**Background**

We are a small robot builder with a machine shop. We sell from a catalogue to schools, laboratories and small workshops. These customers want to teach and run pick-and-place and light press-fitting on an ordinary bench, without a separate control cabinet. We need a desktop four-axis SCARA arm for them.

**Goals**

- Reach 500 mm from the first axis with a payload of 1 kg.
- Work from 300 mm outward, over at least 230° around the base.
- Move the tool up and down by at least 70 mm, at 300 mm/s or more, and turn it through a full turn.
- Move the tool at 2 m/s at full reach.
- Press parts home with 100 N anywhere in the work area.
- Bring two air lines to the gripper, for 6 mm tube at both ends.
- Come to rest within 0.3 s of the stop button. The tool must not drop when power fails, and a person must be able to free a trapped hand with the drives dead.

**Constraints**

- Footprint within 210 x 280 mm without plugs, height within 450 mm, mass under 12 kg.
- One 230 V socket (C13 lead), with 250 W for drives and electronics. Rooms up to 30 °C.
- It bolts to our bench plate: two rows of three M5 threads, 169 mm apart at 41 mm pitch. Two 6 mm pins stand 5 mm high on the centre line, 61.5 mm ahead of and 142.5 mm behind the middle of the rows.
- It takes our tools: 20 mm pilot, three M4 screws on a 30 mm circle, and a 2.5 mm pin 7.6 mm from the centre.
- Service with the arm left on its bench.
- 100 arms a year, at a works cost under 6,000 euros each.
- No more than 3,000 euros of tooling in all.

# The design

**What 100 N at 500 mm does**

Pressing a part home pushes the tool up with 100 N. At full stretch that tilts the shoulder with 100 x 0.5 = 50 N m and the elbow with 100 x 0.22 = 22 N m. With the arm out to the side, the base tips about its far ear, and three M5 screws share 100 x (500 + 91) / (84.5 + 91) = 337 N. Strength is easy. Stiffness and bearing moments decide the links.

For motion, I estimate 1.1 kg m² about the shoulder, stretched and loaded. A tool speed of 2 m/s needs 229°/s there. I set 300°/s, which gives 2.6 m/s.

**Where the vertical stroke goes**

The whole arm could ride up a column, or only a shaft at the tip could move. On a column, the lift guide would carry the full 50 N m. With a quill at the tip, the lift force acts 42 mm from the screw, so the guide sees 100 x 0.042 = 4.2 N m. The quill wins, with 80 mm of stroke under a closed hood.

**Two links that fold over each other**

The links are 280 and 220 mm long. The forearm runs above the first link, but its nose hangs below the top of that link's cover. The covers would touch at 123.5°, so the elbow works to ±120°. The inner radius is then √(280² + 220² − 280 x 220) = 255 mm. The shoulder turns ±132°.

**Shoulder and elbow drives**

A planetary gearbox with 0.1° of play would leave 0.9 mm at the tool. I use hollow strain-wave units, 50:1, whose own crossed roller bearings carry the links.

- **Shoulder:** a 0.75 N m frameless motor gives 37.5 N m before losses. Stopping from full speed in 0.2 s takes 1.1 x 5.24 / 0.2 = 29 N m, and the reducer's peak is 34.
- **Elbow:** a 0.25 N m motor gives 12.5 N m before losses, against the reducer's rated 5.4 N m.

The elbow motor could sit at the shoulder and drive through a belt. It weighs 0.12 kg, so that saves only 0.12 x 0.28² = 0.009 kg m². It stays under the elbow.

**Pressing and turning one quill**

The quill is a 20 mm ball-spline shaft. A 50 W servo drives an 8 x 5 ball screw beside it through a 1:1 belt. Pressing with 100 N takes 100 x 0.005 / (2π x 0.9) = 0.09 N m of the motor's 0.16. The drive limits the peak to 170 N. That puts 7.1 N m on the miniature rail block, which bears 2.6 times as much.

With its brake the lift motor weighs 0.51 kg. Placed near the elbow instead of over the screw, it saves 0.51 x (0.178² − 0.049²) = 0.015 kg m² about the elbow, where I estimate 0.16 in all.

A second 50 W servo turns the spline nut through two belts, 16 to 36 and 18 to 60 teeth, 7.5:1 in all. At the peak of 3.2 N m the last belt pulls 3.2 / 0.0286 = 112 N, so it is 9 mm wide. The first is 6 mm.

**Frames and covers without tooling money**

A mould for the hood alone would use up the 3,000 euros, and eight covers are needed.

- **Covers:** these are printed. Shell, door and hood are tall and smooth, so they are resin, flame-retardant in the base because mains is inside. The other five are sintered PA12 with 2.5 mm walls.
- **Link frames:** castings would need patterns, so both are milled from 6061 plate as 40 mm deep trays with 4 mm walls. The first link has crossed ribs, and a hub with four spokes over the reducer.
- **Round parts:** pedestal, rotor shafts and motor cup are turned, with the mating seats of pedestal and cup bored in one chucking. The pedestal's foot flange is then milled down to four lugs.
- **Flat parts:** the base plate is laser-cut 6.35 mm aluminium. Board bracket and controller tray are cut and bent from 5052.

Reducers, motors, encoders, servos, screw, spline, rail, pulleys and belts are catalogue parts. One drive board design serves all four axes, which also helps the cost.

**One harness, through the shoulder and over the elbow**

A hybrid cable, two 4 mm air tubes and the brake wires rise through a 14 mm bore in the shoulder. Taking them through the elbow as well would need a hollow shaft, a ring encoder and a larger tail bearing there. A braided loop over the top lets the elbow keep a solid shaft and a cheaper on-axis encoder. The loop ends on the elbow axis, so it twists instead of swinging. Its crown, 397 mm over the table, sets the height.

The 48 V supply sits on the base plate, which takes its 250 / 0.94 − 250 = 16 W. A 40 mm fan cools controller and pedestal.

**Stopping and letting go**

At a stop the drives brake under power. Two independent timers then cut the 48 V after 0.35 to 0.5 s. A chopper takes the energy that braking returns, about 15 J from the shoulder alone. The lift's spring brake holds 0.35 x 2π / 0.005 = 440 N at the screw, against about 14 N of carriage, quill and payload. A button in the hood feeds the brake coil from ahead of the power switches. It also frees those 14 N to sink, so a label there must say to hold the tool first.

That button needs mains. When mains fails, a 3 mm hex key goes through a hole in the hood into the ball screw's top. On its 60 mm arm, 0.35 / 0.06 = 6 N turn the brake through, or 12 N if it holds twice its rating. Each turn to the right lifts the quill by 5 mm. The key hangs at the stop button, and a label that it pierces keeps dust out of the hole. The arm starts only on a person's command, and the lift creeps for its first turns, so that a key left in the screw is seen.

Shoulder, elbow and lift also have end stops with urethane buffers; the roll is limited by its drive alone. The shoulder and elbow stops use hardened pins.

**Building it, and opening it again**

1. Pedestal, motor and reducer are built as one unit and fixed to the base plate. Supply, shell, door, controller tray and rear panel follow.
2. The first link is built with its elbow drive and screwed to the shoulder.
3. The forearm is built with screw, spline, motors and belts. The rail post is tightened with the quill run right down, so that the rail takes its place from the spline, and the screw's block after it.
4. Forearm, drive boards, hood, nose cover and tool flange complete the arm.

The controller slides out at the back. The door, the belly hatch, the nose cover and the hood open most of the rest.

Screws from below would shut in the chopper and the shoulder's drive for as long as the base is bolted down. The pedestal therefore stands on four lugs, with M4 screws from above. Pressing pulls at one of them with at most 100 x (0.5 + 0.0505) / (0.0545 + 0.0505) = 524 N. The shell's rear has an ear on each side, outside the wall, with an M3 screw from above. With the arm, door, controller and rear panel off, the shell lifts off, and then the pedestal with its drive.

**Against the brief**

- Reach and payload: met, 280 + 220 = 500 mm, and with 1 kg the lift carries 14 N of its rated 100.
- Work area: met, from 255 mm outward over 264°.
- Stroke and tool turn: met, 80 mm and ±360°.
- Lift speed: to be tested. 300 mm/s needs 3,600 rpm, above the 2,980 rpm at which 50 W gives full torque. About 0.13 N m is left, and lifting needs under 0.02.
- Tool speed: met by rating, 2.6 m/s.
- Pressing with 100 N: lift drive and rail meet it. The axial ratings of the screw's and quill's bearings must be confirmed, and the reducers' tilt ratings for 50 and 22 N m. I estimate that the first link's frame lets the tool rise 0.5 mm, also to be tested.
- Air lines: met as far as the nose cover. From there 6 mm tubes hang free to the gripper, and how they take its full turn is to be tested.
- Stop within 0.3 s: to be tested. By calculation it takes 0.2 s with the shoulder alone at full speed, and longer when the elbow runs at full speed too. How much longer must be worked out, and the two speeds limited together if it passes 0.3 s.
- Tool held when power fails: met, by the lift's brake. Shoulder and elbow have no brakes and coast until drag or the buffers stop them. Relays that close without power must short their motors through resistors, sized within the reducers' peak torques; this adds to the push that frees a hand.
- Freeing a hand: met for the quill, by the button at a stop and by the key in a mains failure. Shoulder and elbow must be pushed back against their reducers' drag and their shorted motors, and that force is to be tested.
- Footprint and height: met, 182 x 249 mm with the fittings, and 397 mm.
- Mass: about 10 kg by estimate, to be weighed.
- Power: met, one C14 inlet and a 250 W supply.
- Rooms at 30 °C: to be tested. At half the fan's free flow, 50 W warms the air by about 25 K. The closed hood has no fan: the heat of its motors, drives and brake coil (48 x 0.13 = 6 W) has to be worked out too.
- Bench plate: the screw holes fit, 169 mm apart at 41 mm pitch. Both pin holes are round, 6 H7 and 204 mm apart, which leaves no room for error in that distance. One must become a slot along the centre line.
- Tools: met, with a 20 mm pilot, three 4.5 mm holes on a 30 mm circle and a 2.5 mm hole 7.6 mm from the centre.
- Service on the bench: missed for the supply, which needs the base plate off. Met for the rest. The supply must be screwed on from above or from the side. The room for this has to be worked out, and may lengthen the base, which has 280 − 249 = 31 mm to spare.
- Volume and tooling: every process suits 100 a year and needs no moulds or patterns. Tooling is not costed; fixtures must be priced against the 3,000 euros.
- Works cost: not costed, and to be added up against the 6,000 euros before release. Printed covers, the solid elbow shaft and the shared drive board serve it.

Two further weak spots remain. The elbow buffers take about 1.3 J, the forearm at 230°/s, while full speed brings about 6.1 J. The drive therefore slows near the ends, but if it or the mains fails at full speed, the covers can hit. Larger buffers must take the 6.1 J, or the elbow's top speed must drop to 230°/s. A full-speed lift stop is estimated at 900 N, part of which passes through the 1.9 mm plate under the screw bearings, so that must be tested too.

Five changes are still missing from the model that follows, and all hold up its release:

- braking of the coasting links
- fixings for the supply within reach on the bench
- a slot for one bench pin
- the elbow's larger buffers or lower speed
- the hex key and both labels

design.py (build123d, millimetres) builds the pieces and their assembly, and ends with product, the parts list, where each made piece names the folder of its shop programs. Its other words: bodies: what moves as one, the first standing still; joins: how the copies of a body hold; joints: a tree, each at 0 in the pose drawn; stops: copies that meet at the end of a range; loops: pins that close a linkage; couples: gears, screws, belts and cables; cables: drawn only; order: each copy with the way it comes from, and how far; show: about six seconds of the product at work; stands: false if it is held, hung or bolted down; mounted: what a wall, door or bench holds; yearly: how many are made in a year; spec: the ratings, loads, sizes and flows of such a product; drives: what moves each axis; tools: tool points with their payload; unit: two parts of one bought reducer or screw. Part 1 of 4:

FILE: design.py
import functools
import math
from types import SimpleNamespace as Sizes

from build123d import *


# ---------------------------------------------------------------- axes and pose
ARM_L, FORE_L = 280, 220  # shoulder to elbow, elbow to quill
SHOULDER_POSE, ELBOW_POSE, ROLL_POSE = -35.9, -69.4, 13  # from straight ahead (+y), from stretched, from the forearm
SHOULDER_RANGE, ROLL_RANGE = 132, 360  # to each side
ELBOW_RANGE = 120  # what the covers allow: the nose would meet the arm's at 123.5
STROKE, OVERTRAVEL = 80, 0.5  # all that the closed hood takes; the quill stands at mid-stroke, and each buffer lies so far past an end

# ---------------------------------------------------------------- base
PLATE_T = 6.35
EAR_X, EAR_Y, EAR_L, EAR_R = 91, 2.5, 100, 5
TABLE_HOLE, TABLE_X, TABLE_PITCH = 5.5, 84.5, 41  # for M5 screws, whose heads clear the column
TABLE_DOWEL, TABLE_DOWELS = 6, [(0, 64), (0, -140)]  # H7, for two pins that stand 5 out of the table
COLUMN_R, COLUMN_TOP = 80, 147
LIP_R, LIP_H, SHELL_MOUTH = 67, 2, 55  # dust lip under the arm
FOOT_HALF, FOOT_FRONT, FOOT_R = 76.5, 80.5, 12
CONE_R, CONE_Z, CONE_ANGLE, CONE_BLEND = 103, 28, 30, 40  # the foot's corners rise to the column on a cone
BOX_END, BOX_TOP, BOX_R, BOX_RIM, BOX_BLEND = -157.5, 81, 10, 2, 8
BOX_HALF, BOX_SWELL = (55, 59.5), (-124, -96)  # half widths, and the stretch over which one swells to the other
BOX_EAR_X, BOX_EAR_W, BOX_EAR_T, BOX_EAR_R = 64, 10, 5, 4  # ears beside the shell's rear, screwed down from above
WELL_AT, WELL_D, WELL_FLOOR = 62.5, 17, PLATE_T + 10  # screw wells in the foot's corners
SHELL_WALL, WELL_SLEEVE, WELL_SLEEVE_HEAD = 3, 9, (13, 1)
PANEL_W, PANEL_TOP, PANEL_R, PANEL_T = 101, 77, 6, 1.9

# ---------------------------------------------------------------- links; heights are from the band's lower edge
BAND = 40
ARM_Z, ARM_R = 155, (70, 65)
ARM_TOP, ARM_TOP_STEP, ARM_TOP_R = (51, 47), (110, 205), 6
BELLY, BELLY_STEP, BELLY_R = (-5, -27), (82, 192), 4.5
FORE_Z, FORE_R = 210, (50, 40)
HOOD, HOOD_STEP, HOOD_R = (131, 110), (67, 160), 8
NOSE, NOSE_STEP, NOSE_R = (-5, -20), (76, 155), 6
COVER_WALL, FRAME_WALL = 2.5, 4
COLLAR_D, COLLAR_H, LOOP_D = 40, 10, 20
QUILL_D, TOOL_Z = 20, 132


# ---------------------------------------------------------------- screws and lead-ins
PITCH = {2: 0.4, 3: 0.5, 4: 0.7, 5: 0.8, 6: 1}
CLEAR = {2: 2.4, 3: 3.4, 4: 4.5, 5: 5.5, 6: 6.6}
CAP_HEAD = {2: (3.8, 1.5), 3: (5.5, 2.5), 4: (7, 3), 5: (8.5, 4), 6: (10, 5)}  # ISO 4762: head, key
SUNK_HEAD = 2.24  # ISO 10642: head over thread
LEAD_IN = 0.5
SHEET, MEDIUM_SHEET, THICK_SHEET = 1.9, 2.28, 4.76
PROUD = 0.3  # a stack of bearings stands so far out of its seat, more than its width can fall short, so that its plate clamps it

# ---------------------------------------------------------------- shoulder and elbow drives; heights are from the reducer's seat
RATIO = 50
REDUCER_17 = Sizes(flange=84, flange_t=7, circle=74, screws=12, body=64, depth=28.5, out_z=20, in_z=-35.5, bore=19, shaft=24, out_d=54, out_circle=40, in_d=32, in_circle=25.5)
REDUCER_14 = Sizes(flange=74, flange_t=7, circle=64, screws=8, body=54, depth=26, out_z=19, in_z=-32.5, bore=14, shaft=18, out_d=45, out_circle=34, in_d=27, in_circle=20.5)
MOTOR_70 = Sizes(d=70, stack=10, coil=5, gap_d=51, bore=40, rim=2, top=-40)  # top: the stack's upper face
MOTOR_50 = Sizes(d=50, stack=8, coil=4, gap_d=35, bore=26, rim=1.6, top=-36.5)
OUTPUT_PILOT, OUTPUT_THREAD = 0.8, 4.5
SHOULDER_SEAT = ARM_Z + OUTPUT_PILOT - REDUCER_17.out_z
STATOR_GLUE, ROTOR_GLUE, SLIP = 0.05, 0.03, 0.03  # play on diameter
INSERT_GLUE = 0.1  # play of inserts, sleeves and the wiper, which are bonded in the covers
PRESS, BEARING_PRESS, SMALL_PRESS = 0.02, 0.01, 0.006  # interference of dowels, of bearings, and of the smallest bearing's bore
PEDESTAL_D, PEDESTAL_BORE, PEDESTAL_FOOT = 101, 84, PLATE_T - SHOULDER_SEAT
PEDESTAL_CIRCLE_R, DOWEL_TURN, WINDOW_W, WINDOW_H = 46.3, 60, 28, 42
PEDESTAL_LUG, PEDESTAL_LUG_HALF, PEDESTAL_LUG_T, PEDESTAL_SCREW_R = (46, 59.5), 8, 6.5, 54.5  # radii, half angle and height; their screws are reached from above, with the shell off
DIAMOND = Sizes(head=3.98, head_l=5, collar=5.5, collar_t=1, shank_l=4.5)  # with its lands 1 wide, it takes up 0.1 each way in the distance between the pedestal's two pins
DIAMOND_SEAT = (6, 1.2)  # its collar is caught here, between pedestal and base plate
RIM_BORE, RIM_TOP, RIM_LEDGE = 85, ARM_Z - 2 - SHOULDER_SEAT, 1  # the rim is cut down to a ledge, but for the stop's dog
CAP_SEAT, CAP_T, CAP_D, CAP_SCREW_R = -60, 9, 83, 38.5
LEAD_SLOT, LEAD_SLOT_AT = 6, (-31, 0)  # open to the cap's rim: the motor's lead is laid in from the side, with its plug on
SHOULDER_BEARING = (40, 52, 7)
SHOULDER_WEB, ENCODER_RING, ENCODER_Z = 4, (38, 52, 3), -70
TUBE_D, TUBE_BORE, TUBE_FLANGE, TUBE_FLANGE_T, TUBE_L = 17, 14, 32, 3, 110
CUP_TOP, CUP_FLOOR, CUP_END, CUP_D, CUP_FLANGE, CUP_FLANGE_T = -31, -52, -59.5, 56, 72, 5
CUP_WINDOW, CUP_WINDOW_IN, CUP_WINDOW_TOP, CUP_WINDOW_TURN = 16, 11, -51, 135  # in the cup's floor; it passes the motor's 8-way plug, 13 x 11 over the latch
ELBOW_LEAD_R, ENCODER_SOCKET = 21, 24
ELBOW_BEARING, ELBOW_HUB_END, MAGNET, MAGNET_SEAT = (6, 13, 5), -46.5, (4, 4), 2  # the rotor's screws pass beside the bearing
WAVE_WASHER = Sizes(d=12.6, bore=10, t=0.2, free=1.1, high=0.8)  # fitted, it pushes with 15 N
ELBOW_BALL = 2
RING_D, RING_BORE, RING_H, RING_TRACK, RING_SEAT = 96, 75, 9.4, 42.75, 3.2  # the ring's rim shows between the links

# ---------------------------------------------------------------- end stops: a pin in each link meets a urethane buffer
SHOULDER_PIN = Sizes(d=10, length=40, out=17.5, track=47.5, boss=10, spare=2)  # spare: degrees from the range's end to the buffer
ELBOW_PIN = Sizes(d=8, length=45, out=24, track=41.5, boss=8, spare=0.3)
SHOULDER_DOG, SHOULDER_BUFFER = 13, (42.6, 53.7, 16)  # the dog's half angle; the buffer's radii and height
ELBOW_BUFFER, ELBOW_BUFFER_L = (37.3, 45.8, 19), 11  # radii and height; length along the pin's way
TRACK_R, TRACK_CORNER, DOG_R, DOG_CORNER = (34, 46), 2.5, (35.5, 52), 3.3  # the pin's way through the ring, and under it through the frame's boss
LIFT_BUFFER, LIFT_BUFFER_Y, BUFFER_T = (16, 6), 17, 4  # one on each side of the ball screw

# ---------------------------------------------------------------- inside the base
SUPPLY, SUPPLY_Y = (101.6, 62, 40), -83.5
BOARD_T, BOARD_HOLE, BOARD_R = 1.6, 3.2, 3
DRIVE_BOARD, DRIVE_POST = (70, 50), 6
CONTROLLER, CONTROLLER_Y, CONTROLLER_POST = (94, 74), -93, 5
OUTLET_X, PEG, PEG_IN = 39, 3, 4.6  # Micro-Fit 3.0, right angle: its peg's hole, and how far that lies from the board's edge
TRAY_W, TRAY_Z, TRAY_R, TRAY_EAR, TRAY_EAR_DROP = 96, 51.4, 2, 12, 13  # the controller's tray slides out through the panel's opening
GUIDE_X, GUIDE_Y, GUIDE_LIP, GUIDE_PLAY = 45, (-124, -60), 2, 0.3
DOOR_W, DOOR_TOP, DOOR_R, DOOR_GAP, DOOR_SEAT = 94, 122, 8, 0.3, 58  # the door in the column's front carries the shoulder's drive and the fan
DOOR_BOARD_Y, DOOR_BOARD_Z, DOOR_LUG, DOOR_EAR = 72.5, 34, 9, 4
FAN, FAN_T, FAN_PITCH, FAN_BORE, FAN_Y, FAN_Z = 40, 10, 32, 38, 70, 92
VENT, VENT_PITCH, INTAKE_Y, INTAKE_Z, INTAKE_L, INTAKES = 2.5, 4.5, -138, 63.5, 12, 13  # air comes in over the controller, on the box's far side
SHORT_INSERT = 4
EARTH_AT, EARTH_STUD_AT, TRAY_STUD_AT, TAG_T, TOOTHED_WASHER_T = (25, -128), (-5, 68.5), (22, -116), 0.8, 0.5  # the inlet's earth has a screw to itself
BOND_AT, BOND_TURNS = (-28, -131), (-20, -90, 30)  # a second screw takes the tags of tray, rear panel and supply, fanned out from the lowest up
MAINS_ROOF_X, MAINS_ROOF_Y, MAINS_ROOF_T = 7, (-134, -100), 2.5  # a shelf of the shell, which keeps the mains wires from tray and controller
CHOPPER, CHOPPER_AT, CHOPPER_PITCH, CHOPPER_EAR_T = (60, 20, 15), (62, 0), 68, 2
HYBRID_D, AIR_D = 5.5, 4
CLIP_WALL, CLIP_W, CLIP_ARM, CLIP_POST = 1, 8, 7.5, 30  # the arm: from the cable to the screw

# ---------------------------------------------------------------- rear panel, as seen from behind
INLET_AT, INLET_FACE, INLET_CUT = (-27.7, 38.6), (29, 54), (26.5, 50)
USB_AT, USB_FACE, USB_CUT = [(-4.8, 26.4), (-4.8, 50.5)], (8, 16), (6, 13)
PORT_X = (12.5, 37.6)
AIR_AT, RJ45_AT, M8_AT = ([(x, z) for x in PORT_X] for z in (14.7, 38.5, 60.6))
RJ45_FACE, RJ45_CUT, BEZEL = (19.5, 17), (16.5, 14.5), 2
M8_THREAD, AIR_THREAD, AIR_NUT = 12, 14, 18
PANEL_SCREWS = [(s * x, z) for x, z in ((30, 72.5), (47.2, 26.3)) for s in (-1, 1)]

# ---------------------------------------------------------------- arm frame
ARM_FLOOR, SHOULDER_FLOOR, RIB_TOP, RIB, ELBOW_BOSS_R, POCKET_R = 3, 11, 30, 5, 47, 7
HUB_R, HUB_BORE, SPOKE = 32, 48, 9  # a ring over the reducer's output, and four spokes that lead the tilt into the walls
INPUT_RECESS = (29, 2.5)  # over the reducer's input shaft
RIB_X, RIB_SCREW_Y, SCREW_BOSS_R = (80, 231), 41.5, 7
CABLE_SLOT_X, CABLE_SLOT, CABLE_Y = 148, (24, 14), 4
ELBOW_BOARD_X, BAY, BAY_ROOF, CLIP_BOSS_R = 204, (78, 58), 26, 5  # the elbow's drive hangs in a bay, which gives its plugs their height
HATCH_X, HATCH_INSET, HATCH_R, HATCH_GAP, HATCH_LEDGE = 160, 12, 8, 0.3, (3, 2)  # the way to the elbow's motor, encoder and drive
COLLAR_ROOF, COLLAR_CIRCLE, COLLAR_THREAD, COLLAR_CORE = 4, 31, 7, 7.8
FERRULE_BORE, FERRULE_SPIGOT, FERRULE_FLANGE, FERRULE_FLANGE_T, FERRULE_H = 16, 19, 23, 1.5, 8
BRAID_GAP = 0.4  # the sleeve's braid, 0.5 thick, is squeezed to this between ferrule and collar

# ---------------------------------------------------------------- forearm frame, lift and roll
ELBOW_FLOOR, DECK_START, DECK, DECK_UNDER = 10, 24, 20, 14
NOSE_DECK, NOSE_DECK_START, NOSE_DECK_R = 11, 149.5, 10  # the deck steps down under the carriage
OUTPUT_Z = ARM_Z + BAND + REDUCER_14.out_z - FORE_Z
BELT_ROOM, BELT_CHANNEL, BELT_CHANNEL_H, NUT_WINDOW, CHANNEL_R = (35, 144), (40, 21), 8.5, (32, 21), 5
NOSE_SPLIT, NOSE_GAP = 66.5, 0.2  # the nose comes down past the arm's end, to open the belts
BELT_PITCH, BELT_W, WIDE_BELT, BELT_LAND, BELT_BACK = 3, 6, 9, 0.38, 0.8  # HTD 3M; the wide one, the roll's second, is GT3
PULLEY_H, WIDE_PULLEY_H, SCREW_PULLEY_H, SPLINE_PULLEY_H, PULLEY_HUB, PULLEY_HUB_H, FLAT = 9, 12, 7, 11, 14, 6, 0.5
LIFT_BELT, ROLL_BELT_1, ROLL_BELT_2 = (18, 18, 104), (36, 16, 54), (60, 18, 97)  # teeth of both pulleys and of the belt
LIFT_BELT_Z, ROLL_BELT_1_Z, ROLL_BELT_2_Z = 3.5, 33.5, -6.5
SERVO, SERVO_PILOT, SERVO_SHAFT, SERVO_SHAFT_L, SERVO_CIRCLE, SERVO_FLANGE = 40, 30, 8, 25, 46, 5.5
SERVO_L, SERVO_BRAKE_L, SERVO_ENCODER_L = 38, 34, 16
MOTOR_PLATE, MOTOR_EARS, TENSION, ROLL_POST, PULLEY_HOLE = 42, (31, 59), 3, 25, 26
IDLER_FLANGE, IDLER_FLANGE_T, IDLER_D, IDLER_DROP, IDLER_BEARING = (25, 55), 7, 23, 10, (8, 19, 6)
IDLER_COLLAR, IDLER_HOLE, IDLER_BEARING_FLANGE = 10, 27, (22, 1.5)
SCREW_X, SCREW_D, SCREW_LEAD, SCREW_L, SMALL_BEARING, SMALL_SHOULDER = 178, 8, 5, 101, (6, 15, 5), 12.4  # a pair of them carries the screw, and another the quill
SCREW_BLOCK_R, SCREW_BLOCK_EARS, SCREW_BLOCK_LIP, BLOCK_THREAD, BELT_RELIEF = (10.5, 3), 13.7, 2, 7.5, 0.5  # the block hangs under the frame, inside the roll belt's loop
BALL_NUT, BALL_NUT_HOLE, BALL_NUT_L, BALL_NUT_FLANGE, BALL_NUT_CIRCLE = 16, 16.2, 18, (30, 18, 4), 24
SPLINE_NUT, SPLINE_TOP, SPLINE_FLANGE, SPLINE_FLANGE_T, SPLINE_CIRCLE = 30, 19, 46, 5, 38
SPLINE_BEARING, SPLINE_SHOULDER = (30, 42, 10), 38.6
CLIP_SPACER, BEARING_PLATE_R, BEARING_PLATE_START = (34, 2.5), 30, 195.5  # the spacer lifts the circlip and its lugs over the bearing plate
SWIVEL_SINK, SWIVEL_GAP, SWIVEL_HEAD, SWIVEL_THREAD, SPACER_D = 2.5, 0.5, (10, 1.5), 8.5, 8.5  # the quill's bearings lie inside its top, so that all of it goes down into the spline nut
SWIVEL_RING = Sizes(bore=12.8, d=15.8, t=0.6)
CARRIAGE_TOP, CARRIAGE_T, CARRIAGE_X, CARRIAGE_W, CARRIAGE_NECK = 66.5, 13.5, (156, 230), 26, -5
CARRIAGE_NOSE, CARRIAGE_NOSE_T, SPOT_FACE = 194, 5.5, 3  # ahead of the ball nut it is thin, and comes down over the spline nut
TAB_T, TAB_REACH = 5, 19.5  # a tab on each side meets a buffer
WING_T, WING_W, WING_H, WING_NOTCH = 5.5, 21, 33.5, (8, 4)  # the notch clears the hood's round edge
RAIL_X, RAIL_Y, RAIL_Z, RAIL_L, RAIL_PITCH, RAIL_W, RAIL_H, RAIL_THREAD = 167, -27.7, 44.6, 120, 20, 9, 10, 8.5  # MGN9H: miniature rail with the long block; it faces the elbow
POST, POST_TAIL, POST_EDGE, POST_LUG, POST_CORNER = (19, 15), 7, 1, 5, 5  # the rail lies against an edge on the post, whose tail reaches down through the frame
POST_HOLE, POST_RECESS, POST_THREAD = 4.8, 3, 10  # ISO 273 coarse: the post floats 0.4 each way until its screws are tightened, and so takes its place from the quill
RAIL_WINDOW_X, RAIL_WINDOW_Y, WINDOW_R = (148, 175), -15.5, 3.3
ROOF_RECESS, ROOF_RECESS_AT, THIN_ROOF = (84, 54), (191, -5), 1.5  # over carriage and post
NUT_RECESS, NUT_ROOF = 18, 1  # the ball nut rises into it while the upper buffer gives
SCREW_KEY, SCREW_KEY_DEPTH, KEY_HOLE = 3, 3, 6  # a hex key through the hood turns the ball screw by hand, against the brake
AIR_SLOT, AIR_SLOT_AT = (20, 7), (52, 32.3)
HOOD_FEET, HOOD_SCREW_SEATS, PILLAR_R, WIPER_D = (DECK, NOSE_DECK), (5, -4), 4.7, 26  # rear and front
RELEASE_AT = (131, 85)  # the brake's release button, in the hood's far side: along and high
BUTTON = Sizes(thread=16, thread_l=15, head=18, head_h=2, d=12, depth=26, tab=7, nut=18)
BRACKET_T, BRACKET_R, BRACKET_X, BRACKET_FOOT, BRACKET_W, BRACKET_TOP, BRACKET_BOARDS = MEDIUM_SHEET, 2.5, -24, (15, 40), 72, 124.5, (46.5, 98.5)

# ---------------------------------------------------------------- tool flange and tool air
TOOL_T, TOOL_PILOT_H, LUGS, LUG_TURN, LUG_AT, LUG_HOLE = 8, 2.5, 3, -90, 15, 4.5
LUG_R, LUG_BLEND = (10, 5.5), 10  # a lug tapers from its root to its tip
TOOL_SPIGOT, TOOL_SPIGOT_H, TOOL_CBORE, TOOL_CBORE_H, TOOL_DOWEL_AT = 10, 3.5, 10.5, 6.2, (0, -7.3)
TOOL_KEY, TOOL_KEY_AT = (2.5, 5), (7.6, 0)  # H7 hole in the pilot's end, for the pin that clocks the tool
TOOL_AIR_AT, TOOL_AIR_SEATS = [(179, 28), (135, 28)], (-23.5, -15.5)  # beside the roll belt, one on a boss and one in a recess
AIR_BOSS, AIR_RECESS, AIR_HEX, AIR_HEX_H, AIR_OUT = 23, 28, 17, 5, 10.5
AIR_ELBOW = Sizes(body=10.5, axis=13.5, reach=18.5, collar=2.2, insert=15, orifice=2.5, turn=12)  # its 4 mm port points back along the belt


def polar(radius, angle, about=(0, 0)):
    return about[0] + radius * math.cos(math.radians(angle)), about[1] + radius * math.sin(math.radians(angle))


def circle_of(radius, count, start=0, about=(0, 0)):
    return [polar(radius, start + 360 * k / count, about) for k in range(count)]


def corners(x, y, about=(0, 0)):
    return [(about[0] + sx * x, about[1] + sy * y) for sx in (-1, 1) for sy in (-1, 1)]


def both_sides(*points):
    return [(x, s * y) for x, y in points for s in (-1, 1)]


def moved(points, x=0, y=0):
    return [(u + x, v + y) for u, v in points]


def pitch_radius(teeth):
    return teeth * BELT_PITCH / (2 * math.pi)


def belt_centres(first, second, teeth):
    """Distance between two pulleys that a belt of so many teeth fits."""
    r1, r2, c = pitch_radius(first), pitch_radius(second), teeth * BELT_PITCH / 2
    for _ in range(20):
        a = math.asin((r1 - r2) / c)
        c = (teeth * BELT_PITCH - r1 * (math.pi + 2 * a) - r2 * (math.pi - 2 * a)) / (2 * math.cos(a))
    return round(c, 2)


# ---------------------------------------------------------------- places of axes and screws, but for the table holes, wells and cover screws
ELBOW_AT, QUILL_AT, SCREW_AT = (ARM_L, 0), (FORE_L, 0), (SCREW_X, 0)
LIFT_MOTOR_X = SCREW_X - belt_centres(*LIFT_BELT)
IDLER_X = FORE_L - belt_centres(*ROLL_BELT_2)
ROLL_MOTOR_X = IDLER_X - belt_centres(*ROLL_BELT_1)
TABLE_HOLES = [(s * TABLE_X, EAR_Y + k * TABLE_PITCH) for s in (-1, 1) for k in (-1, 0, 1)]
WELLS = corners(WELL_AT, WELL_AT)
BOX_SCREWS = [(-59.5, -131), (59.5, -131)]
PEDESTAL_SCREWS, PEDESTAL_DOWELS = circle_of(PEDESTAL_SCREW_R, 4, 45), circle_of(PEDESTAL_CIRCLE_R, 2, DOWEL_TURN)
SHOULDER_STOP, BASE_CLIP_AT, ARM_CLIPS_AT = (SHOULDER_PIN.track, 0), (-PEDESTAL_CIRCLE_R, -CLIP_ARM), both_sides((RIB_X[0], CABLE_Y + CLIP_ARM))
TRAY_END = CONTROLLER_Y - CONTROLLER[1] / 2
TRAY_SCREWS = [(s * (TRAY_W - TRAY_EAR) / 2, TRAY_Z - 8.5) for s in (-1, 1)]  # across and high, as are those of door and fan
DOOR_SCREWS, FAN_SCREWS = [(s * 41.5, z) for z in (14, 112) for s in (-1, 1)], corners(FAN_PITCH / 2, FAN_PITCH / 2, (0, FAN_Z))
CHOPPER_EARS = circle_of(CHOPPER_PITCH / 2, 2, 90)
SHOULDER_FLANGE, SHOULDER_OUTPUT, SHOULDER_INPUT = circle_of(REDUCER_17.circle / 2, 12), circle_of(REDUCER_17.out_circle / 2, 12), circle_of(REDUCER_17.in_circle / 2, 6)
ELBOW_FLANGE, ELBOW_OUTPUT, ELBOW_INPUT = circle_of(REDUCER_14.circle / 2, 8), circle_of(REDUCER_14.out_circle / 2, 8), circle_of(REDUCER_14.in_circle / 2, 6)
CAP_SCREWS, READER_POSTS, TUBE_SCREWS = circle_of(CAP_SCREW_R, 4, 45), both_sides(polar(30.5, 24)), both_sides((0, 12.3))
SUPPLY_SCREWS, CONTROLLER_HOLES, DRIVE_HOLES = corners(40, 23), [(s * x, y) for x, y in ((41, -26), (27, 32)) for s in (-1, 1)], corners(31, 21)
DOOR_BOARD_SCREWS, BUS_OUTLETS = moved(DRIVE_HOLES, y=DOOR_BOARD_Z), [(s * OUTLET_X, CONTROLLER[1] / 2) for s in (-1, 1)]
RIB_SCREWS = both_sides(*((x, RIB_SCREW_Y) for x in RIB_X))
COVER_SCREWS = both_sides((0, 52.5)) + RIB_SCREWS
BELLY_REAR_SCREWS, BELLY_FRONT_SCREWS = both_sides((-43, 43)), RIB_SCREWS + [(ARM_L + 43, 0)]
HATCH_REAR_SCREWS, ELBOW_BOARD_POSTS = both_sides((HATCH_X + 13, RIB_SCREW_Y)), moved(DRIVE_HOLES, ELBOW_BOARD_X)
BELLY_SCREWS, HATCH_SCREWS = BELLY_REAR_SCREWS + BELLY_FRONT_SCREWS[:2], HATCH_REAR_SCREWS + BELLY_FRONT_SCREWS[2:]
CUP_SCREWS, ENCODER_SCREWS, RING_SCREWS = circle_of(REDUCER_14.circle / 2, 4, 45), both_sides((0, 15.5)), [polar(RING_TRACK, a) for a in (-32, 0, 32)]
RING_DOWELS = both_sides(polar(RING_TRACK, 16))
ELBOW_STOP, NOSE_SCREWS, HOOD_SCREWS = (-ELBOW_PIN.track, 0), both_sides(polar(41.5, 135), (29.5, 31)), both_sides((72, 37), (196, 31.5))
COLLAR_SCREWS = circle_of(COLLAR_CIRCLE / 2, 3)
BRACKET_SCREWS = both_sides((-33, 14))
SERVO_SCREWS, MOTOR_PLATE_SLOTS, IDLER_SLOTS = circle_of(SERVO_CIRCLE / 2, 2, 45), corners(8, 23.5), both_sides((0, 23))
BEARING_PLATE_SCREWS, SCREW_BLOCK_SCREWS = circle_of(25, 4, 45, QUILL_AT), both_sides((SCREW_X, SCREW_BLOCK_EARS))
POST_SCREWS = [(RAIL_X + POST[0] - 5.5, RAIL_Y + s * POST[1] / 4) for s in (-1, 1)]
RAIL_HOLES, RAIL_BLOCK_HOLES = [(k - 2.5) * RAIL_PITCH for k in range(6)], corners(8, 7.5)
BALL_NUT_SCREWS, SPLINE_SCREWS = [polar(BALL_NUT_CIRCLE / 2, a) for a in (30, 150, 210, 330)], circle_of(SPLINE_CIRCLE / 2, 4, 45)
FORE_TAPER = math.degrees(math.asin((FORE_R[0] - FORE_R[1]) / FORE_L))
FORE_FLANK = Rot(0, 0, -FORE_TAPER) * Pos(0, FORE_R[0])  # x runs along the forearm's far side

UP = (Align.CENTER, Align.CENTER, Align.MIN)
DOWN = (Align.CENTER, Align.CENTER, Align.MAX)
ALL = 150  # a depth that goes through any piece


# ================================================================ features, used inside a BuildPart
def spots(points, z, plane=Plane.XY):
    return Locations(*[plane.location * Pos(x, y, z) for x, y in points])


def bosses(points, d, low, high, plane=Plane.XY):
    with spots(points, low, plane):
        Cylinder(d / 2, high - low, align=UP)


def holes(points, d, start=-ALL, end=ALL, plane=Plane.XY):
    with spots(points, min(start, end), plane):
        Cylinder(d / 2, abs(end - start), align=UP, mode=Mode.SUBTRACT)


def tapped(points, m, face, depth, plane=Plane.XY):
    """Blind threads from a face, downward if depth is negative; the core is drilled three pitches deeper."""
    holes(points, m, face, face + depth, plane)
    holes(points, m - PITCH[m], face, face + depth + math.copysign(3 * PITCH[m], depth), plane)


def cones(points, mouth, d, face, way=-1, plane=Plane.XY):
    """A 90 degree cone from a face into the piece, downward or (way 1) upward."""
    with spots(points, face, plane):
        Cone(*((d / 2, mouth / 2) if way < 0 else (mouth / 2, d / 2)), (mouth - d) / 2, align=DOWN if way < 0 else UP, mode=Mode.SUBTRACT)


def countersunk(points, m, face, way=-1, plane=Plane.XY):
    holes(points, CLEAR[m], face, face + way * 30, plane)
    cones(points, SUNK_HEAD * m, CLEAR[m], face, way, plane)


def seat(at, d, face, depth):
    """A bore with a lead-in."""
    holes([at], d, face, face + depth)
    cones([at], d + 2 * LEAD_IN, d, face, math.copysign(1, depth))


def pocket(sketch, start, end):
    extrude(Pos(0, 0, start) * sketch, amount=abs(end - start), dir=(0, 0, end - start), mode=Mode.SUBTRACT)


def pad(sketch, start, end):
    extrude(Pos(0, 0, start) * sketch, amount=abs(end - start), dir=(0, 0, end - start))


def broken(section):
    """A turned section (radius, height) with its chamfers, which stand as a third number at their corners."""
    points = []
    for before, (r, z, *size), after in zip(section[-1:] + section, section, section[1:] + section[:1]):
        for other in (before, after) if size else ():
            run = math.dist((r, z), other[:2])
            points.append((r + (other[0] - r) * size[0] / run, z + (other[1] - z) * size[0] / run))
        if not size:
            points.append((r, z))
    return points


def turned(section, mode=Mode.ADD):
    with BuildSketch(Plane.XZ) as half:
        Polygon(*broken(section), align=None)
    revolve(half.sketch, axis=Axis.Z, mode=mode)


def hexagon(flats, low, high, turn=0):
    with BuildSketch() as outline:
        RegularPolygon(flats / 2, 6, major_radius=False, rotation=turn)
    pad(outline.sketch, low, high)


def rounded(size, radius, at=((0, 0),)):
    with BuildSketch() as outline:
        with Locations(*at):
            RectangleRounded(*size, radius)
    return outline.sketch


def slots(at, length, width, turn=0):
    with BuildSketch() as outline:
        with Locations(*at):
            SlotOverall(length, width, rotation=turn)
    return outline.sketch


def for_cutter(sketch, radius=POCKET_R):
    """A pocket with the round corners that a cutter leaves."""
    with BuildSketch() as outline:
        for face in sketch.faces():
            add(Face(face.outer_wire().offset_2d(-radius).offset_2d(radius)))
    return outline.sketch


def sector(radii, half_angle, corner=0):
    """Part of a ring, about +x."""
    with BuildSketch() as outline:
        with BuildLine():
            for r in radii:
                CenterArc((0, 0), r, -half_angle, 2 * half_angle)
            for s in (-1, 1):
                Line(*(polar(r, s * half_angle) for r in radii))
        make_face()
        if corner:
            fillet(outline.vertices(), corner)
    return outline.sketch


def buffer_angle(pin, working_range):
    """From the middle of a joint's range to the face of its buffer."""
    return working_range + pin.spare + math.degrees(math.asin(pin.d / 2 / pin.track))


# ================================================================ outer shapes
def s_curve(start, end):
    """Two like arcs from start to end, along x at both ends."""
    middle = (Vector(start) + Vector(end)) / 2
    with BuildLine() as curve:
        TangentArc(start, middle, tangent=(1, 0))
        TangentArc(end, middle, tangent=(-1, 0))
    return curve.line


def tapered(radii, length, inset=0):
    """Two circles, the smaller so far along x, and the straight flanks between them."""
    big, small = radii[0] - inset, radii[1] - inset
    lean = math.degrees(math.acos((big - small) / length))
    a, b = polar(big, lean), polar(small, lean, (length, 0))
    with BuildSketch() as plan:
        with BuildLine():
            ThreePointArc(a, (-big, 0), (a[0], -a[1]))
            Line((a[0], -a[1]), (b[0], -b[1]))
            ThreePointArc((b[0], -b[1]), (length + small, 0), b)
            Line(b, a)
        make_face()
    return plan.sketch


def arm_plan(inset=0):
    return tapered(ARM_R, ARM_L, inset)


def fore_plan(inset=0):
    return tapered(FORE_R, FORE_L, inset)


def cover_body(plan, seam, heights, step, radius, inset=0):
    """A cover's body, from the seam at the band to a face that steps from one height to the other; inset gives the room inside."""
    way = math.copysign(1, heights[0] - seam)
    near, far = (h - way * inset for h in heights)
    back, front = -2 * ARM_R[0], 2 * ARM_L
    with BuildPart() as body:
        with BuildSketch(Plane.XZ):
            with BuildLine():
                add(s_curve((step[0], near), (step[1], far)))
                Polyline((step[1], far), (front, far), (front, seam - way * 10), (back, seam - way * 10), (back, near), (step[0], near))
            make_face()
        extrude(amount=ARM_L, both=True)
        extrude(plan(inset), amount=ARM_L, both=True, mode=Mode.INTERSECT)
        flanks = [f for f in body.faces() if abs(f.normal_at().Z) < 0.01]
        fillet([e for f in flanks for e in f.edges() if way * (e.center().Z - seam) > 0 and abs(e.tangent_at(0.5).Z) < 0.9], radius - inset)
        split(bisect_by=Plane.XY.offset(seam), keep=Keep.TOP if way > 0 else Keep.BOTTOM)
    return body.part


def box_plan(inset=0):
    narrow, wide = (h - inset for h in BOX_HALF)
    with BuildSketch() as plan:  # drawn along x, then turned to lie along y
        with BuildLine():
            add(s_curve((BOX_SWELL[0], narrow), (BOX_SWELL[1], wide)))
            Polyline((BOX_SWELL[1], wide), (0, wide), (0, 0))
            Polyline((BOX_END + inset, 0), (BOX_END + inset, narrow), (BOX_SWELL[0], narrow))
            mirror(about=Plane.XZ)
        make_face()
    return plan.sketch.rotate(Axis.Z, 90)


def foot_plan(inset=0):
    with BuildSketch() as plan:
        with Locations((0, (FOOT_FRONT - FOOT_HALF) / 2)):
            RectangleRounded(2 * (FOOT_HALF - inset), FOOT_FRONT + FOOT_HALF - 2 * inset, FOOT_R - inset)
    return plan.sketch


@functools.cache
def base_body(inset=0):
    """Column, coned foot and rear box, from the table up; inset gives the room inside."""
    radius, slope = COLUMN_R - inset, math.tan(math.radians(CONE_ANGLE))
    cone_r = CONE_R - inset / math.cos(math.radians(CONE_ANGLE))
    knee = CONE_Z + (cone_r - radius + 0.2) / slope
    with BuildPart() as foot:
        with BuildSketch(Plane.XZ) as section:
            Polygon((0, 0), (cone_r + CONE_Z * slope, 0), (radius - 0.2, knee), (radius - 0.2, knee + CONE_BLEND), (0, knee + CONE_BLEND), align=None)
            fillet(section.vertices().sort_by_distance((radius, knee, 0))[0], CONE_BLEND + inset)
        revolve(axis=Axis.Z)
        extrude(foot_plan(inset), amount=COLUMN_TOP, mode=Mode.INTERSECT)
    with BuildPart() as body:
        extrude(box_plan(inset), amount=BOX_TOP - inset, dir=(0, 0, 1))
        fillet([e for e in body.edges().group_by(Axis.Z)[-1] if abs(e.center().X) > 1], BOX_R - inset)
        if not inset:
            fillet([e for e in body.faces().sort_by(Axis.Y)[0].edges() if e.center().Z > 1], BOX_RIM)
        Cylinder(radius, COLUMN_TOP - inset, align=UP, rotation=(0, 0, 90))
        if not inset:
            fillet([e for e in body.edges(Select.NEW) if 1 < e.center().Z < BOX_TOP + 1], BOX_BLEND)
        add(foot.part)
    return body.part


# ================================================================ base
BACK = Plane(origin=(0, BOX_END, 0), x_dir=(1, 0, 0), z_dir=(0, -1, 0))  # the rear panel's face, seen from behind
FRONT = Plane.XZ  # across and high; its depths count backward from the shoulder's axis


def box_ears():
    """A strip across the box, whose ends stand out as ears."""
    return rounded((2 * BOX_EAR_X, BOX_EAR_W), BOX_EAR_R, [(0, BOX_SCREWS[0][1])])


def base_plate_plan():
    with BuildSketch() as plan:
        add(box_plan())
        fillet(plan.vertices().group_by(Axis.Y)[0], BOX_RIM)
        add(foot_plan())
        Circle(COLUMN_R)
        add(rounded((2 * EAR_X, EAR_L), EAR_R, [(0, EAR_Y)]))
        add(box_ears())
    return plan.sketch


def make_base_plate():
    with BuildPart() as plate:
        pad(base_plate_plan(), 0, PLATE_T)
        holes(TABLE_HOLES, TABLE_HOLE)
        holes(TABLE_DOWELS, TABLE_DOWEL)
        holes(WELLS, 6)
        holes([EARTH_AT, BOND_AT] + PEDESTAL_SCREWS, 4)
        holes(PEDESTAL_DOWELS, 4 + SLIP)
        holes([BASE_CLIP_AT] + BOX_SCREWS + moved(CHOPPER_EARS, *CHOPPER_AT), 3)
        countersunk(moved(SUPPLY_SCREWS, y=SUPPLY_Y), 3, 0, 1)
    return plate.part


def panel_outline(grow=0):
    with BuildSketch() as outline:
        with Locations((0, PLATE_T)):
            Rectangle(PANEL_W + 2 * grow, PANEL_TOP - PLATE_T + grow, align=(Align.CENTER, Align.MIN))
        fillet(outline.vertices().group_by(Axis.Y)[-1], PANEL_R + grow)
    return outline.sketch


def door_outline(grow=0):
    with BuildSketch() as outline:
        Rectangle(DOOR_W + 2 * grow, DOOR_TOP + grow, align=(Align.CENTER, Align.MIN))
        fillet(outline.vertices().group_by(Axis.Y)[-1], DOOR_R + grow)
    return outline.sketch


def side_blocks(x, y, z):
    """A block on each side of the base, between these bounds."""
    with Locations(*[(s * sum(x) / 2, sum(y) / 2, sum(z) / 2) for s in (-1, 1)]):
        Box(x[1] - x[0], y[1] - y[0], z[1] - z[0], mode=Mode.SUBTRACT)


def make_base_shell():  # flame-retardant resin, UL 94 V-0 at this wall and stiff to 100 C
    groove_top, ear = TRAY_Z + SHEET + GUIDE_PLAY, TRAY_END + SHEET
    (ear_x, ear_z), lug_x = TRAY_SCREWS[1], DOOR_SCREWS[1][0] - DOOR_LUG / 2
    with BuildPart() as room:
        add(base_body(SHELL_WALL))
        holes(WELLS, WELL_D + 5, 0, BOX_TOP + BOX_BLEND)  # walls of the screw wells
        extrude(BACK * panel_outline(2.5), amount=-5, mode=Mode.SUBTRACT)  # ledge behind the panel
        side_blocks((GUIDE_X, BOX_HALF[1]), GUIDE_Y, (TRAY_Z - GUIDE_LIP, groove_top + GUIDE_LIP))  # the tray's guides
        side_blocks((ear_x - 4.5, BOX_HALF[1]), (ear, ear + 8), (ear_z - 4.5, ear_z + 4.5))  # and the lugs for its ears
        for start, rear in ((-BOX_HALF[1], ear), (TRAY_EAR - TRAY_W / 2 + 1, MAINS_ROOF_Y[0])):  # the roof over the mains wires; the tray's ear passes beside it
            with Locations((start, rear, TRAY_Z - GUIDE_LIP - MAINS_ROOF_T)):
                Box(MAINS_ROOF_X - start, MAINS_ROOF_Y[1] - rear, MAINS_ROOF_T, align=Align.MIN, mode=Mode.SUBTRACT)
        for _, z in DOOR_SCREWS[::2]:
            side_blocks((lug_x, lug_x + 2 * DOOR_LUG), (DOOR_SEAT - 8, FOOT_FRONT), (z - DOOR_LUG / 2, z + DOOR_LUG / 2))
    with BuildPart() as shell:
        add(base_body())
        bosses([(0, 0)], 2 * LIP_R, COLUMN_TOP - 1, COLUMN_TOP + LIP_H)
        pad(box_ears(), 0, PLATE_T + BOX_EAR_T)
        add(room.part, mode=Mode.SUBTRACT)
        holes([(0, 0)], 2 * SHELL_MOUTH, DOOR_TOP, ARM_Z)
        holes(WELLS, WELL_D, WELL_FLOOR, BOX_TOP + BOX_BLEND)
        holes(WELLS, WELL_SLEEVE + INSERT_GLUE, 0, WELL_FLOOR)
        holes(WELLS, WELL_SLEEVE_HEAD[0] + 0.5, WELL_FLOOR - WELL_SLEEVE_HEAD[1], WELL_FLOOR)
        holes(BOX_SCREWS, CLEAR[3], 0, PLATE_T + BOX_EAR_T)
        extrude(BACK * panel_outline(-2), amount=-6, mode=Mode.SUBTRACT)
        bosses(PANEL_SCREWS, 7, -9, -1, BACK)
        extrude(BACK * panel_outline(0.25), amount=-PANEL_T, mode=Mode.SUBTRACT)
        holes(PANEL_SCREWS, 3 + INSERT_GLUE, -10, 0, BACK)
        side_blocks((GUIDE_X - 1, TRAY_W / 2 + GUIDE_PLAY), (TRAY_END, GUIDE_Y[1] + 1), (TRAY_Z, groove_top))
        holes(TRAY_SCREWS, 4 + INSERT_GLUE, -ear, -ear - 9, FRONT)
        extrude(FRONT.offset(-DOOR_SEAT) * door_outline(DOOR_GAP), amount=-FOOT_FRONT, mode=Mode.SUBTRACT)
        holes(DOOR_SCREWS, 4 + INSERT_GLUE, -DOOR_SEAT, 9 - DOOR_SEAT, FRONT)
        intakes = slots([(INTAKE_Y + k * VENT_PITCH, INTAKE_Z) for k in range(INTAKES)], INTAKE_L, VENT, 90)
        extrude(Plane.YZ.offset(-GUIDE_X) * intakes, amount=GUIDE_X - BOX_HALF[1] - 1, mode=Mode.SUBTRACT)
        split(bisect_by=Plane.XY.offset(PLATE_T))
    return shell.part


def make_base_door():  # of the shell's resin
    with BuildPart() as bosses_behind:
        extrude(FRONT.offset(-FAN_Y) * rounded((FAN + 2, FAN + 2), 4, [(0, FAN_Z)]), amount=-FAN)
        holes([(0, FAN_Z)], FAN_BORE, plane=FRONT)
        bosses(DOOR_BOARD_SCREWS, 7.5, -FOOT_FRONT, -DOOR_BOARD_Y, FRONT)
        bosses(DOOR_SCREWS, DOOR_LUG, -FOOT_FRONT, -DOOR_SEAT, FRONT)
    with BuildPart() as room:
        add(base_body(SHELL_WALL))
        add(bosses_behind.part, mode=Mode.SUBTRACT)
    with BuildSketch() as grille:
        for k in range(-3, 4):
            with Locations((0, FAN_Z + k * VENT_PITCH)):
                SlotOverall(2 * math.sqrt((FAN_BORE / 2 - 1) ** 2 - (k * VENT_PITCH) ** 2), VENT)
    with BuildPart() as door:
        add(base_body())
        extrude(FRONT.offset(-DOOR_SEAT) * door_outline(), amount=-FOOT_FRONT, mode=Mode.INTERSECT)
        add(room.part, mode=Mode.SUBTRACT)
        extrude(FRONT.offset(-FAN_Y) * grille.sketch, amount=-FAN, mode=Mode.SUBTRACT)
        for points, face in ((FAN_SCREWS, FAN_Y), (DOOR_BOARD_SCREWS, DOOR_BOARD_Y)):
            holes(points, 4 + INSERT_GLUE, -face, -face - SHORT_INSERT - 1, FRONT)
        holes(DOOR_SCREWS, CLEAR[3], plane=FRONT)
        holes(DOOR_SCREWS, 6.2, -DOOR_SEAT - DOOR_EAR, -ALL, FRONT)
        split(bisect_by=Plane.XY.offset(PLATE_T + DOOR_GAP))
    return door.part


TRAY_POSTS = moved(CONTROLLER_HOLES, y=CONTROLLER_Y)
CLINCH_HOLE, TRAY_LEAD_IN, TRAY_NECK = 4.2, 2, TRAY_END + SHEET + TRAY_R + 2


def make_controller_tray():  # also an earthed screen between mains and controller
    top, front, low = TRAY_Z + SHEET, TRAY_END + CONTROLLER[1], TRAY_Z - TRAY_EAR_DROP
    with BuildPart() as tray:
        with BuildSketch(Plane.YZ) as section:
            Polygon((TRAY_END, low), (TRAY_END + SHEET, low), (TRAY_END + SHEET, TRAY_Z), (TRAY_NECK, TRAY_Z), (TRAY_NECK, top), (TRAY_END, top), align=None)
            fillet(section.vertices().sort_by_distance((TRAY_END, top, 0))[0], TRAY_R + SHEET)
            fillet(section.vertices().sort_by_distance((TRAY_END + SHEET, TRAY_Z, 0))[0], TRAY_R)
        extrude(amount=TRAY_W / 2, both=True)
        Box(TRAY_W - 2 * TRAY_EAR, 2 * ALL, ALL, mode=Mode.SUBTRACT)  # the cables pass between the ears
        with Locations((0, TRAY_NECK, TRAY_Z)):
            Box(TRAY_W, front - TRAY_NECK, SHEET, align=(Align.CENTER, Align.MIN, Align.MIN))
        chamfer(tray.edges().filter_by(Axis.Z).group_by(Axis.Y)[-1], TRAY_LEAD_IN)
        holes(TRAY_POSTS, CLINCH_HOLE)
        holes(TRAY_SCREWS, CLEAR[3], plane=FRONT)
    return tray.part

def panel_blank():
    with BuildSketch() as blank:
        add(panel_outline())
        add(rounded(INLET_CUT, 1, [INLET_AT]), mode=Mode.SUBTRACT)
        add(rounded(RJ45_CUT, 0.5, RJ45_AT), mode=Mode.SUBTRACT)
        add(slots(USB_AT, USB_CUT[1], USB_CUT[0], 90), mode=Mode.SUBTRACT)
        for at, thread in ((M8_AT, M8_THREAD), (AIR_AT, AIR_THREAD)):
            with Locations(*at):
                Circle(thread / 2 + 0.1, mode=Mode.SUBTRACT)
    return blank.sketch


def make_rear_panel():
    with BuildPart() as panel:
        pad(panel_blank(), -PANEL_T, 0)
        countersunk(PANEL_SCREWS, 2, 0)
    return panel.part


def make_controller_board():
    with BuildPart() as board:
        pad(rounded(CONTROLLER, BOARD_R), 0, BOARD_T)
        holes(CONTROLLER_HOLES, BOARD_HOLE)
        holes(moved(BUS_OUTLETS, y=-PEG_IN), PEG)
    return board.part


def make_drive_board():
    with BuildPart() as board:
        pad(rounded(DRIVE_BOARD, BOARD_R), 0, BOARD_T)
        holes(DRIVE_HOLES, BOARD_HOLE)
    return board.part


# ================================================================ shoulder; sections are (radius, height, chamfer)
def pedestal_section():
    stator, coils, reducer = (MOTOR_70.d + STATOR_GLUE) / 2, MOTOR_70.d / 2 - 1, REDUCER_17.body / 2
    step = -REDUCER_17.depth - 1.5
    return [(reducer, 0, LEAD_IN), (RIM_BORE / 2, 0), (RIM_BORE / 2, RIM_TOP, LEAD_IN), (PEDESTAL_D / 2, RIM_TOP, LEAD_IN),
            (PEDESTAL_D / 2, PEDESTAL_FOOT, LEAD_IN), (PEDESTAL_BORE / 2, PEDESTAL_FOOT, LEAD_IN),
            (PEDESTAL_BORE / 2, CAP_SEAT), (stator, CAP_SEAT, LEAD_IN), (stator, MOTOR_70.top), (coils, MOTOR_70.top), (coils, step), (reducer, step)]


WINDOW_TOP = PEDESTAL_FOOT + WINDOW_H


def pin_way():
    """What is cut from the rim; the dog stays, at the rear."""
    return sector((RIM_BORE / 2 - 6, PEDESTAL_D / 2 + 6), 180 - SHOULDER_DOG, 5.5).rotate(Axis.Z, 90)


def make_pedestal():
    with BuildPart() as pedestal:
        turned(pedestal_section())
        with Locations((0, 0, PEDESTAL_FOOT)):
            Box(2 * PEDESTAL_D, WINDOW_W, WINDOW_H, align=UP, mode=Mode.SUBTRACT)  # cable windows
        tapped(SHOULDER_FLANGE, 3, 0, -8)
        pocket(pin_way(), RIM_TOP, RIM_LEDGE)
        tapped(CAP_SCREWS, 3, CAP_SEAT, 8)
        for turn in (45, 135, 225, 315):
            pad(sector(PEDESTAL_LUG, PEDESTAL_LUG_HALF, 2.5).rotate(Axis.Z, turn), PEDESTAL_FOOT, PEDESTAL_FOOT + PEDESTAL_LUG_T)
        holes(PEDESTAL_SCREWS, CLEAR[4], PEDESTAL_FOOT, PEDESTAL_FOOT + PEDESTAL_LUG_T)
        holes(PEDESTAL_DOWELS, 4 - PRESS, PEDESTAL_FOOT, PEDESTAL_FOOT + 6)
        holes(PEDESTAL_DOWELS[1:], DIAMOND_SEAT[0], PEDESTAL_FOOT, PEDESTAL_FOOT + DIAMOND_SEAT[1])
    return pedestal.part


def shoulder_buffer_blank():
    inner, outer, _ = SHOULDER_BUFFER
    with BuildSketch() as blank:
        add(sector((inner, outer), 180 - buffer_angle(SHOULDER_PIN, SHOULDER_RANGE), 1))
        add(sector((inner - 1, PEDESTAL_D / 2), SHOULDER_DOG), mode=Mode.SUBTRACT)
    return blank.sketch


def make_shoulder_buffer():  # a cushion on each side of the dog, which takes 15 J in half its length; polyurethane rubber of 90 Shore A, as are all buffers
    with BuildPart() as buffer:
        pad(shoulder_buffer_blank(), 0, SHOULDER_BUFFER[2])
    return buffer.part


def shoulder_shaft_section():
    face, socket, rotor = REDUCER_17.in_z, REDUCER_17.in_d / 2, (MOTOR_70.bore - ROTOR_GLUE) / 2
    collar, hollow, ring = 22, 16.5, (ENCODER_RING[0] - ROTOR_GLUE) / 2
    end = ENCODER_Z - ENCODER_RING[2] - 1
    return [(socket, face + 3, LEAD_IN), (collar, face + 3, LEAD_IN), (collar, MOTOR_70.top + 2), (rotor, MOTOR_70.top + 2),
            (rotor, ENCODER_Z, 0.3), (ring, ENCODER_Z), (ring, end, LEAD_IN), (hollow, end, LEAD_IN), (hollow, face - SHOULDER_WEB),
            (REDUCER_17.bore / 2, face - SHOULDER_WEB), (REDUCER_17.bore / 2, face), (socket, face)]


def make_shoulder_rotor_shaft():
    with BuildPart() as shaft:
        turned(shoulder_shaft_section())
        holes(SHOULDER_INPUT, CLEAR[3])
    return shaft.part


def bearing_cap_section():
    pilot, bearing, floor = (MOTOR_70.d - SLIP) / 2, (SHOULDER_BEARING[1] + SLIP) / 2, CAP_SEAT - SHOULDER_BEARING[2]
    return [(pilot - 2, CAP_SEAT + 2), (pilot, CAP_SEAT + 2, LEAD_IN), (pilot, CAP_SEAT), (CAP_D / 2, CAP_SEAT, LEAD_IN), (CAP_D / 2, CAP_SEAT - CAP_T, LEAD_IN),
            (bearing - 1.7, CAP_SEAT - CAP_T), (bearing - 1.7, floor), (bearing, floor), (bearing, CAP_SEAT, LEAD_IN), (pilot - 2, CAP_SEAT)]


def lead_slot():
    return slots(moved([LEAD_SLOT_AT], -LEAD_SLOT), 3 * LEAD_SLOT, LEAD_SLOT)


def make_shoulder_bearing_cap():
    with BuildPart() as cap:
        turned(bearing_cap_section())
        holes(CAP_SCREWS, CLEAR[3])
        holes(READER_POSTS, 3, CAP_SEAT - CAP_T, CAP_SEAT)
        pocket(lead_slot(), CAP_SEAT - CAP_T, MOTOR_70.top)
    return cap.part


def make_wire_tube():
    with BuildPart() as tube:
        turned([(TUBE_BORE / 2, TUBE_FLANGE_T), (TUBE_FLANGE / 2, TUBE_FLANGE_T), (TUBE_FLANGE / 2, 0), (TUBE_D / 2, 0), (TUBE_D / 2, -TUBE_L), (TUBE_BORE / 2, -TUBE_L)])
        mouths = tube.edges().filter_by(GeomType.CIRCLE).group_by(SortBy.RADIUS)[0]
        fillet(mouths, 1)
        holes(TUBE_SCREWS, CLEAR[3])
    return tube.part


# ================================================================ first link
def arm_tray():
    """The shallow pocket over the ribs."""
    with BuildSketch() as tray:
        add(arm_plan(FRAME_WALL))
        with Locations(ELBOW_AT):
            Circle(ELBOW_BOSS_R, mode=Mode.SUBTRACT)
    return tray.sketch


def board_bay(wall=0):
    return rounded([size + 2 * wall for size in BAY], POCKET_R + wall, [(ELBOW_BOARD_X, 0)])


@functools.cache
def arm_pockets():
    """The pockets between the ribs, from the shoulder outward."""
    bay_rib = ELBOW_BOARD_X - (BAY[0] + RIB) / 2
    with BuildSketch() as cells:
        add(arm_tray())
        with Locations(*[(x, 0) for x in (0, bay_rib, *RIB_X)]):
            Rectangle(RIB, 2 * ARM_R[0], mode=Mode.SUBTRACT)
        span, across = bay_rib - RIB_X[0], 2 * (ARM_R[1] - FRAME_WALL)
        with Locations((RIB_X[0] + span / 2, 0)):
            for s in (-1, 1):  # crossed ribs keep the open frame from twisting
                Rectangle(math.hypot(span, across), RIB, rotation=s * math.degrees(math.atan2(across, span)), mode=Mode.SUBTRACT)
        Circle(HUB_R, mode=Mode.SUBTRACT)
        for turn in (-45, 45):
            Rectangle(2.8 * ARM_R[0], SPOKE, rotation=turn, mode=Mode.SUBTRACT)
        Rectangle(RIB_X[0], RIB, align=(Align.MIN, Align.CENTER), mode=Mode.SUBTRACT)
        for points, radius in ((COVER_SCREWS, SCREW_BOSS_R), ([SHOULDER_STOP], SHOULDER_PIN.boss), (ARM_CLIPS_AT, CLIP_BOSS_R)):
            with Locations(*points):
                Circle(radius, mode=Mode.SUBTRACT)
        add(board_bay(RIB), mode=Mode.SUBTRACT)
    return for_cutter(cells.sketch).faces().sort_by(Axis.X)


def cable_slot():
    return slots([(CABLE_SLOT_X, 0)], *CABLE_SLOT, 90)


def make_arm_frame():
    with BuildPart() as frame:
        pad(arm_plan(), 0, BAND)
        pocket(arm_tray(), BAND, RIB_TOP)
        pocket(elbow_pin_way(), BAND, RIB_TOP)
        for cell in arm_pockets():
            pocket(cell, RIB_TOP, ARM_FLOOR)
        holes([(0, 0)], HUB_BORE, SHOULDER_FLOOR, RIB_TOP)
        pocket(board_bay(), 0, BAY_ROOF)
        pocket(cable_slot(), 0, ARM_FLOOR)
        holes([(0, 0)], REDUCER_17.out_d + SLIP, 0, OUTPUT_PILOT)
        holes([(0, 0)], INPUT_RECESS[0], 0, INPUT_RECESS[1])
        holes([(0, 0)], TUBE_D + 0.5)
        holes(SHOULDER_OUTPUT, CLEAR[3])
        holes(TUBE_SCREWS + HATCH_REAR_SCREWS + ELBOW_BOARD_POSTS, 3)
        seat(SHOULDER_STOP, SHOULDER_PIN.d - PRESS, 0, SHOULDER_PIN.length - SHOULDER_PIN.out)
        seat(ELBOW_AT, REDUCER_14.body, BAND, -BAND)
        cones([ELBOW_AT], REDUCER_14.body + 2 * LEAD_IN, REDUCER_14.body, 0, 1)
        tapped(moved(ELBOW_FLANGE + RING_SCREWS, ARM_L), 3, BAND, -8)
        holes(moved(RING_DOWELS, ARM_L), 4 - PRESS, BAND - 5, BAND)
        tapped(COVER_SCREWS, 4, RIB_TOP, -11)
        tapped(ARM_CLIPS_AT, 3, RIB_TOP, -6)
        tapped(moved(CUP_SCREWS, ARM_L) + BELLY_REAR_SCREWS + BELLY_FRONT_SCREWS, 3, 0, 8)
    return frame.part


def cover_lip(plan):
    """The ledge and the lip that locate a cover in its frame."""
    with BuildPart() as lip:
        pad(plan(COVER_WALL / 2), BAND, BAND + 2)
        pad(plan(FRAME_WALL + 0.3), BAND - 3, BAND)
        pocket(plan(FRAME_WALL + 2), BAND - 3, BAND + 2)
    return lip.part


def collar_seat(roof):
    bosses([(0, 0)], COLLAR_D, roof - COLLAR_ROOF, roof - 1)
    holes([(0, 0)], FERRULE_SPIGOT + 0.4, roof - COLLAR_ROOF, roof)
    holes(COLLAR_SCREWS, CLEAR[3], roof - COLLAR_ROOF, roof)


def make_arm_cover():
    form = (arm_plan, BAND, ARM_TOP, ARM_TOP_STEP, ARM_TOP_R)
    with BuildPart() as cover:
        add(cover_body(*form))
        add(cover_body(*form, COVER_WALL), mode=Mode.SUBTRACT)
        add(cover_lip(arm_plan))
        for points, top in ((COVER_SCREWS[:4], ARM_TOP[0]), (COVER_SCREWS[4:], ARM_TOP[1])):
            bosses(points, 12, RIB_TOP, top - 1)
            countersunk(points, 4, top)
        collar_seat(ARM_TOP[0])
        holes([ELBOW_AT], RING_D + 0.8)
    return cover.part


@functools.cache
def belly_wall():
    form = (arm_plan, 0, BELLY, BELLY_STEP, BELLY_R)
    with BuildPart() as wall:
        add(cover_body(*form))
        add(cover_body(*form, COVER_WALL), mode=Mode.SUBTRACT)
    return wall.part


def hatch_plan(grow=0):
    with BuildSketch() as plan:
        add(arm_plan(HATCH_INSET - grow))
        split(bisect_by=Plane.YZ.offset(HATCH_X - grow))
        fillet(plan.vertices().group_by(Axis.X)[0], HATCH_R + grow)
    return plan.sketch


def make_belly_cover():
    reach, thick = HATCH_LEDGE
    with BuildPart() as ledge:  # the hatch presses on it, and so holds the cover's front
        with Locations((0, 0, thick)):
            add(belly_wall())
        extrude(hatch_plan(reach), amount=ALL, both=True, mode=Mode.INTERSECT)
        pocket(hatch_plan(-reach), 0, BELLY[1])
        add(belly_wall(), mode=Mode.SUBTRACT)
    with BuildPart() as cover:
        add(belly_wall())
        pocket(hatch_plan(HATCH_GAP), 0, BELLY[1])
        add(ledge.part)
        bosses(BELLY_SCREWS, 11, BELLY[0] + 1, 0)
        countersunk(BELLY_SCREWS, 3, BELLY[0], 1)
        holes([(0, 0)], 2 * SHELL_MOUTH)
    return cover.part


def make_belly_hatch():
    with BuildPart() as hatch:
        add(belly_wall())
        extrude(hatch_plan(), amount=ALL, both=True, mode=Mode.INTERSECT)
        bosses(HATCH_SCREWS, 11, BELLY[1] + 1, 0)
        holes(HATCH_SCREWS, 7.4, BELLY[1], BELLY[0])
        countersunk(HATCH_SCREWS, 3, BELLY[0], 1)
    return hatch.part


COLLAR_BORE = LOOP_D + 0.2


def ferrule_section():
    bore, stem, flange, spigot = FERRULE_BORE / 2, COLLAR_BORE / 2 - BRAID_GAP, FERRULE_FLANGE / 2, FERRULE_SPIGOT / 2
    return [(bore, FERRULE_H, LEAD_IN), (stem, FERRULE_H, LEAD_IN), (stem, FERRULE_FLANGE_T), (flange, FERRULE_FLANGE_T), (flange, 0), (spigot, 0),
            (spigot, -COLLAR_ROOF, 0.3), (bore, -COLLAR_ROOF, LEAD_IN)]


def make_loop_ferrule():  # stands in the sleeve's end, and lines the cover's hole
    with BuildPart() as ferrule:
        turned(ferrule_section())
    return ferrule.part
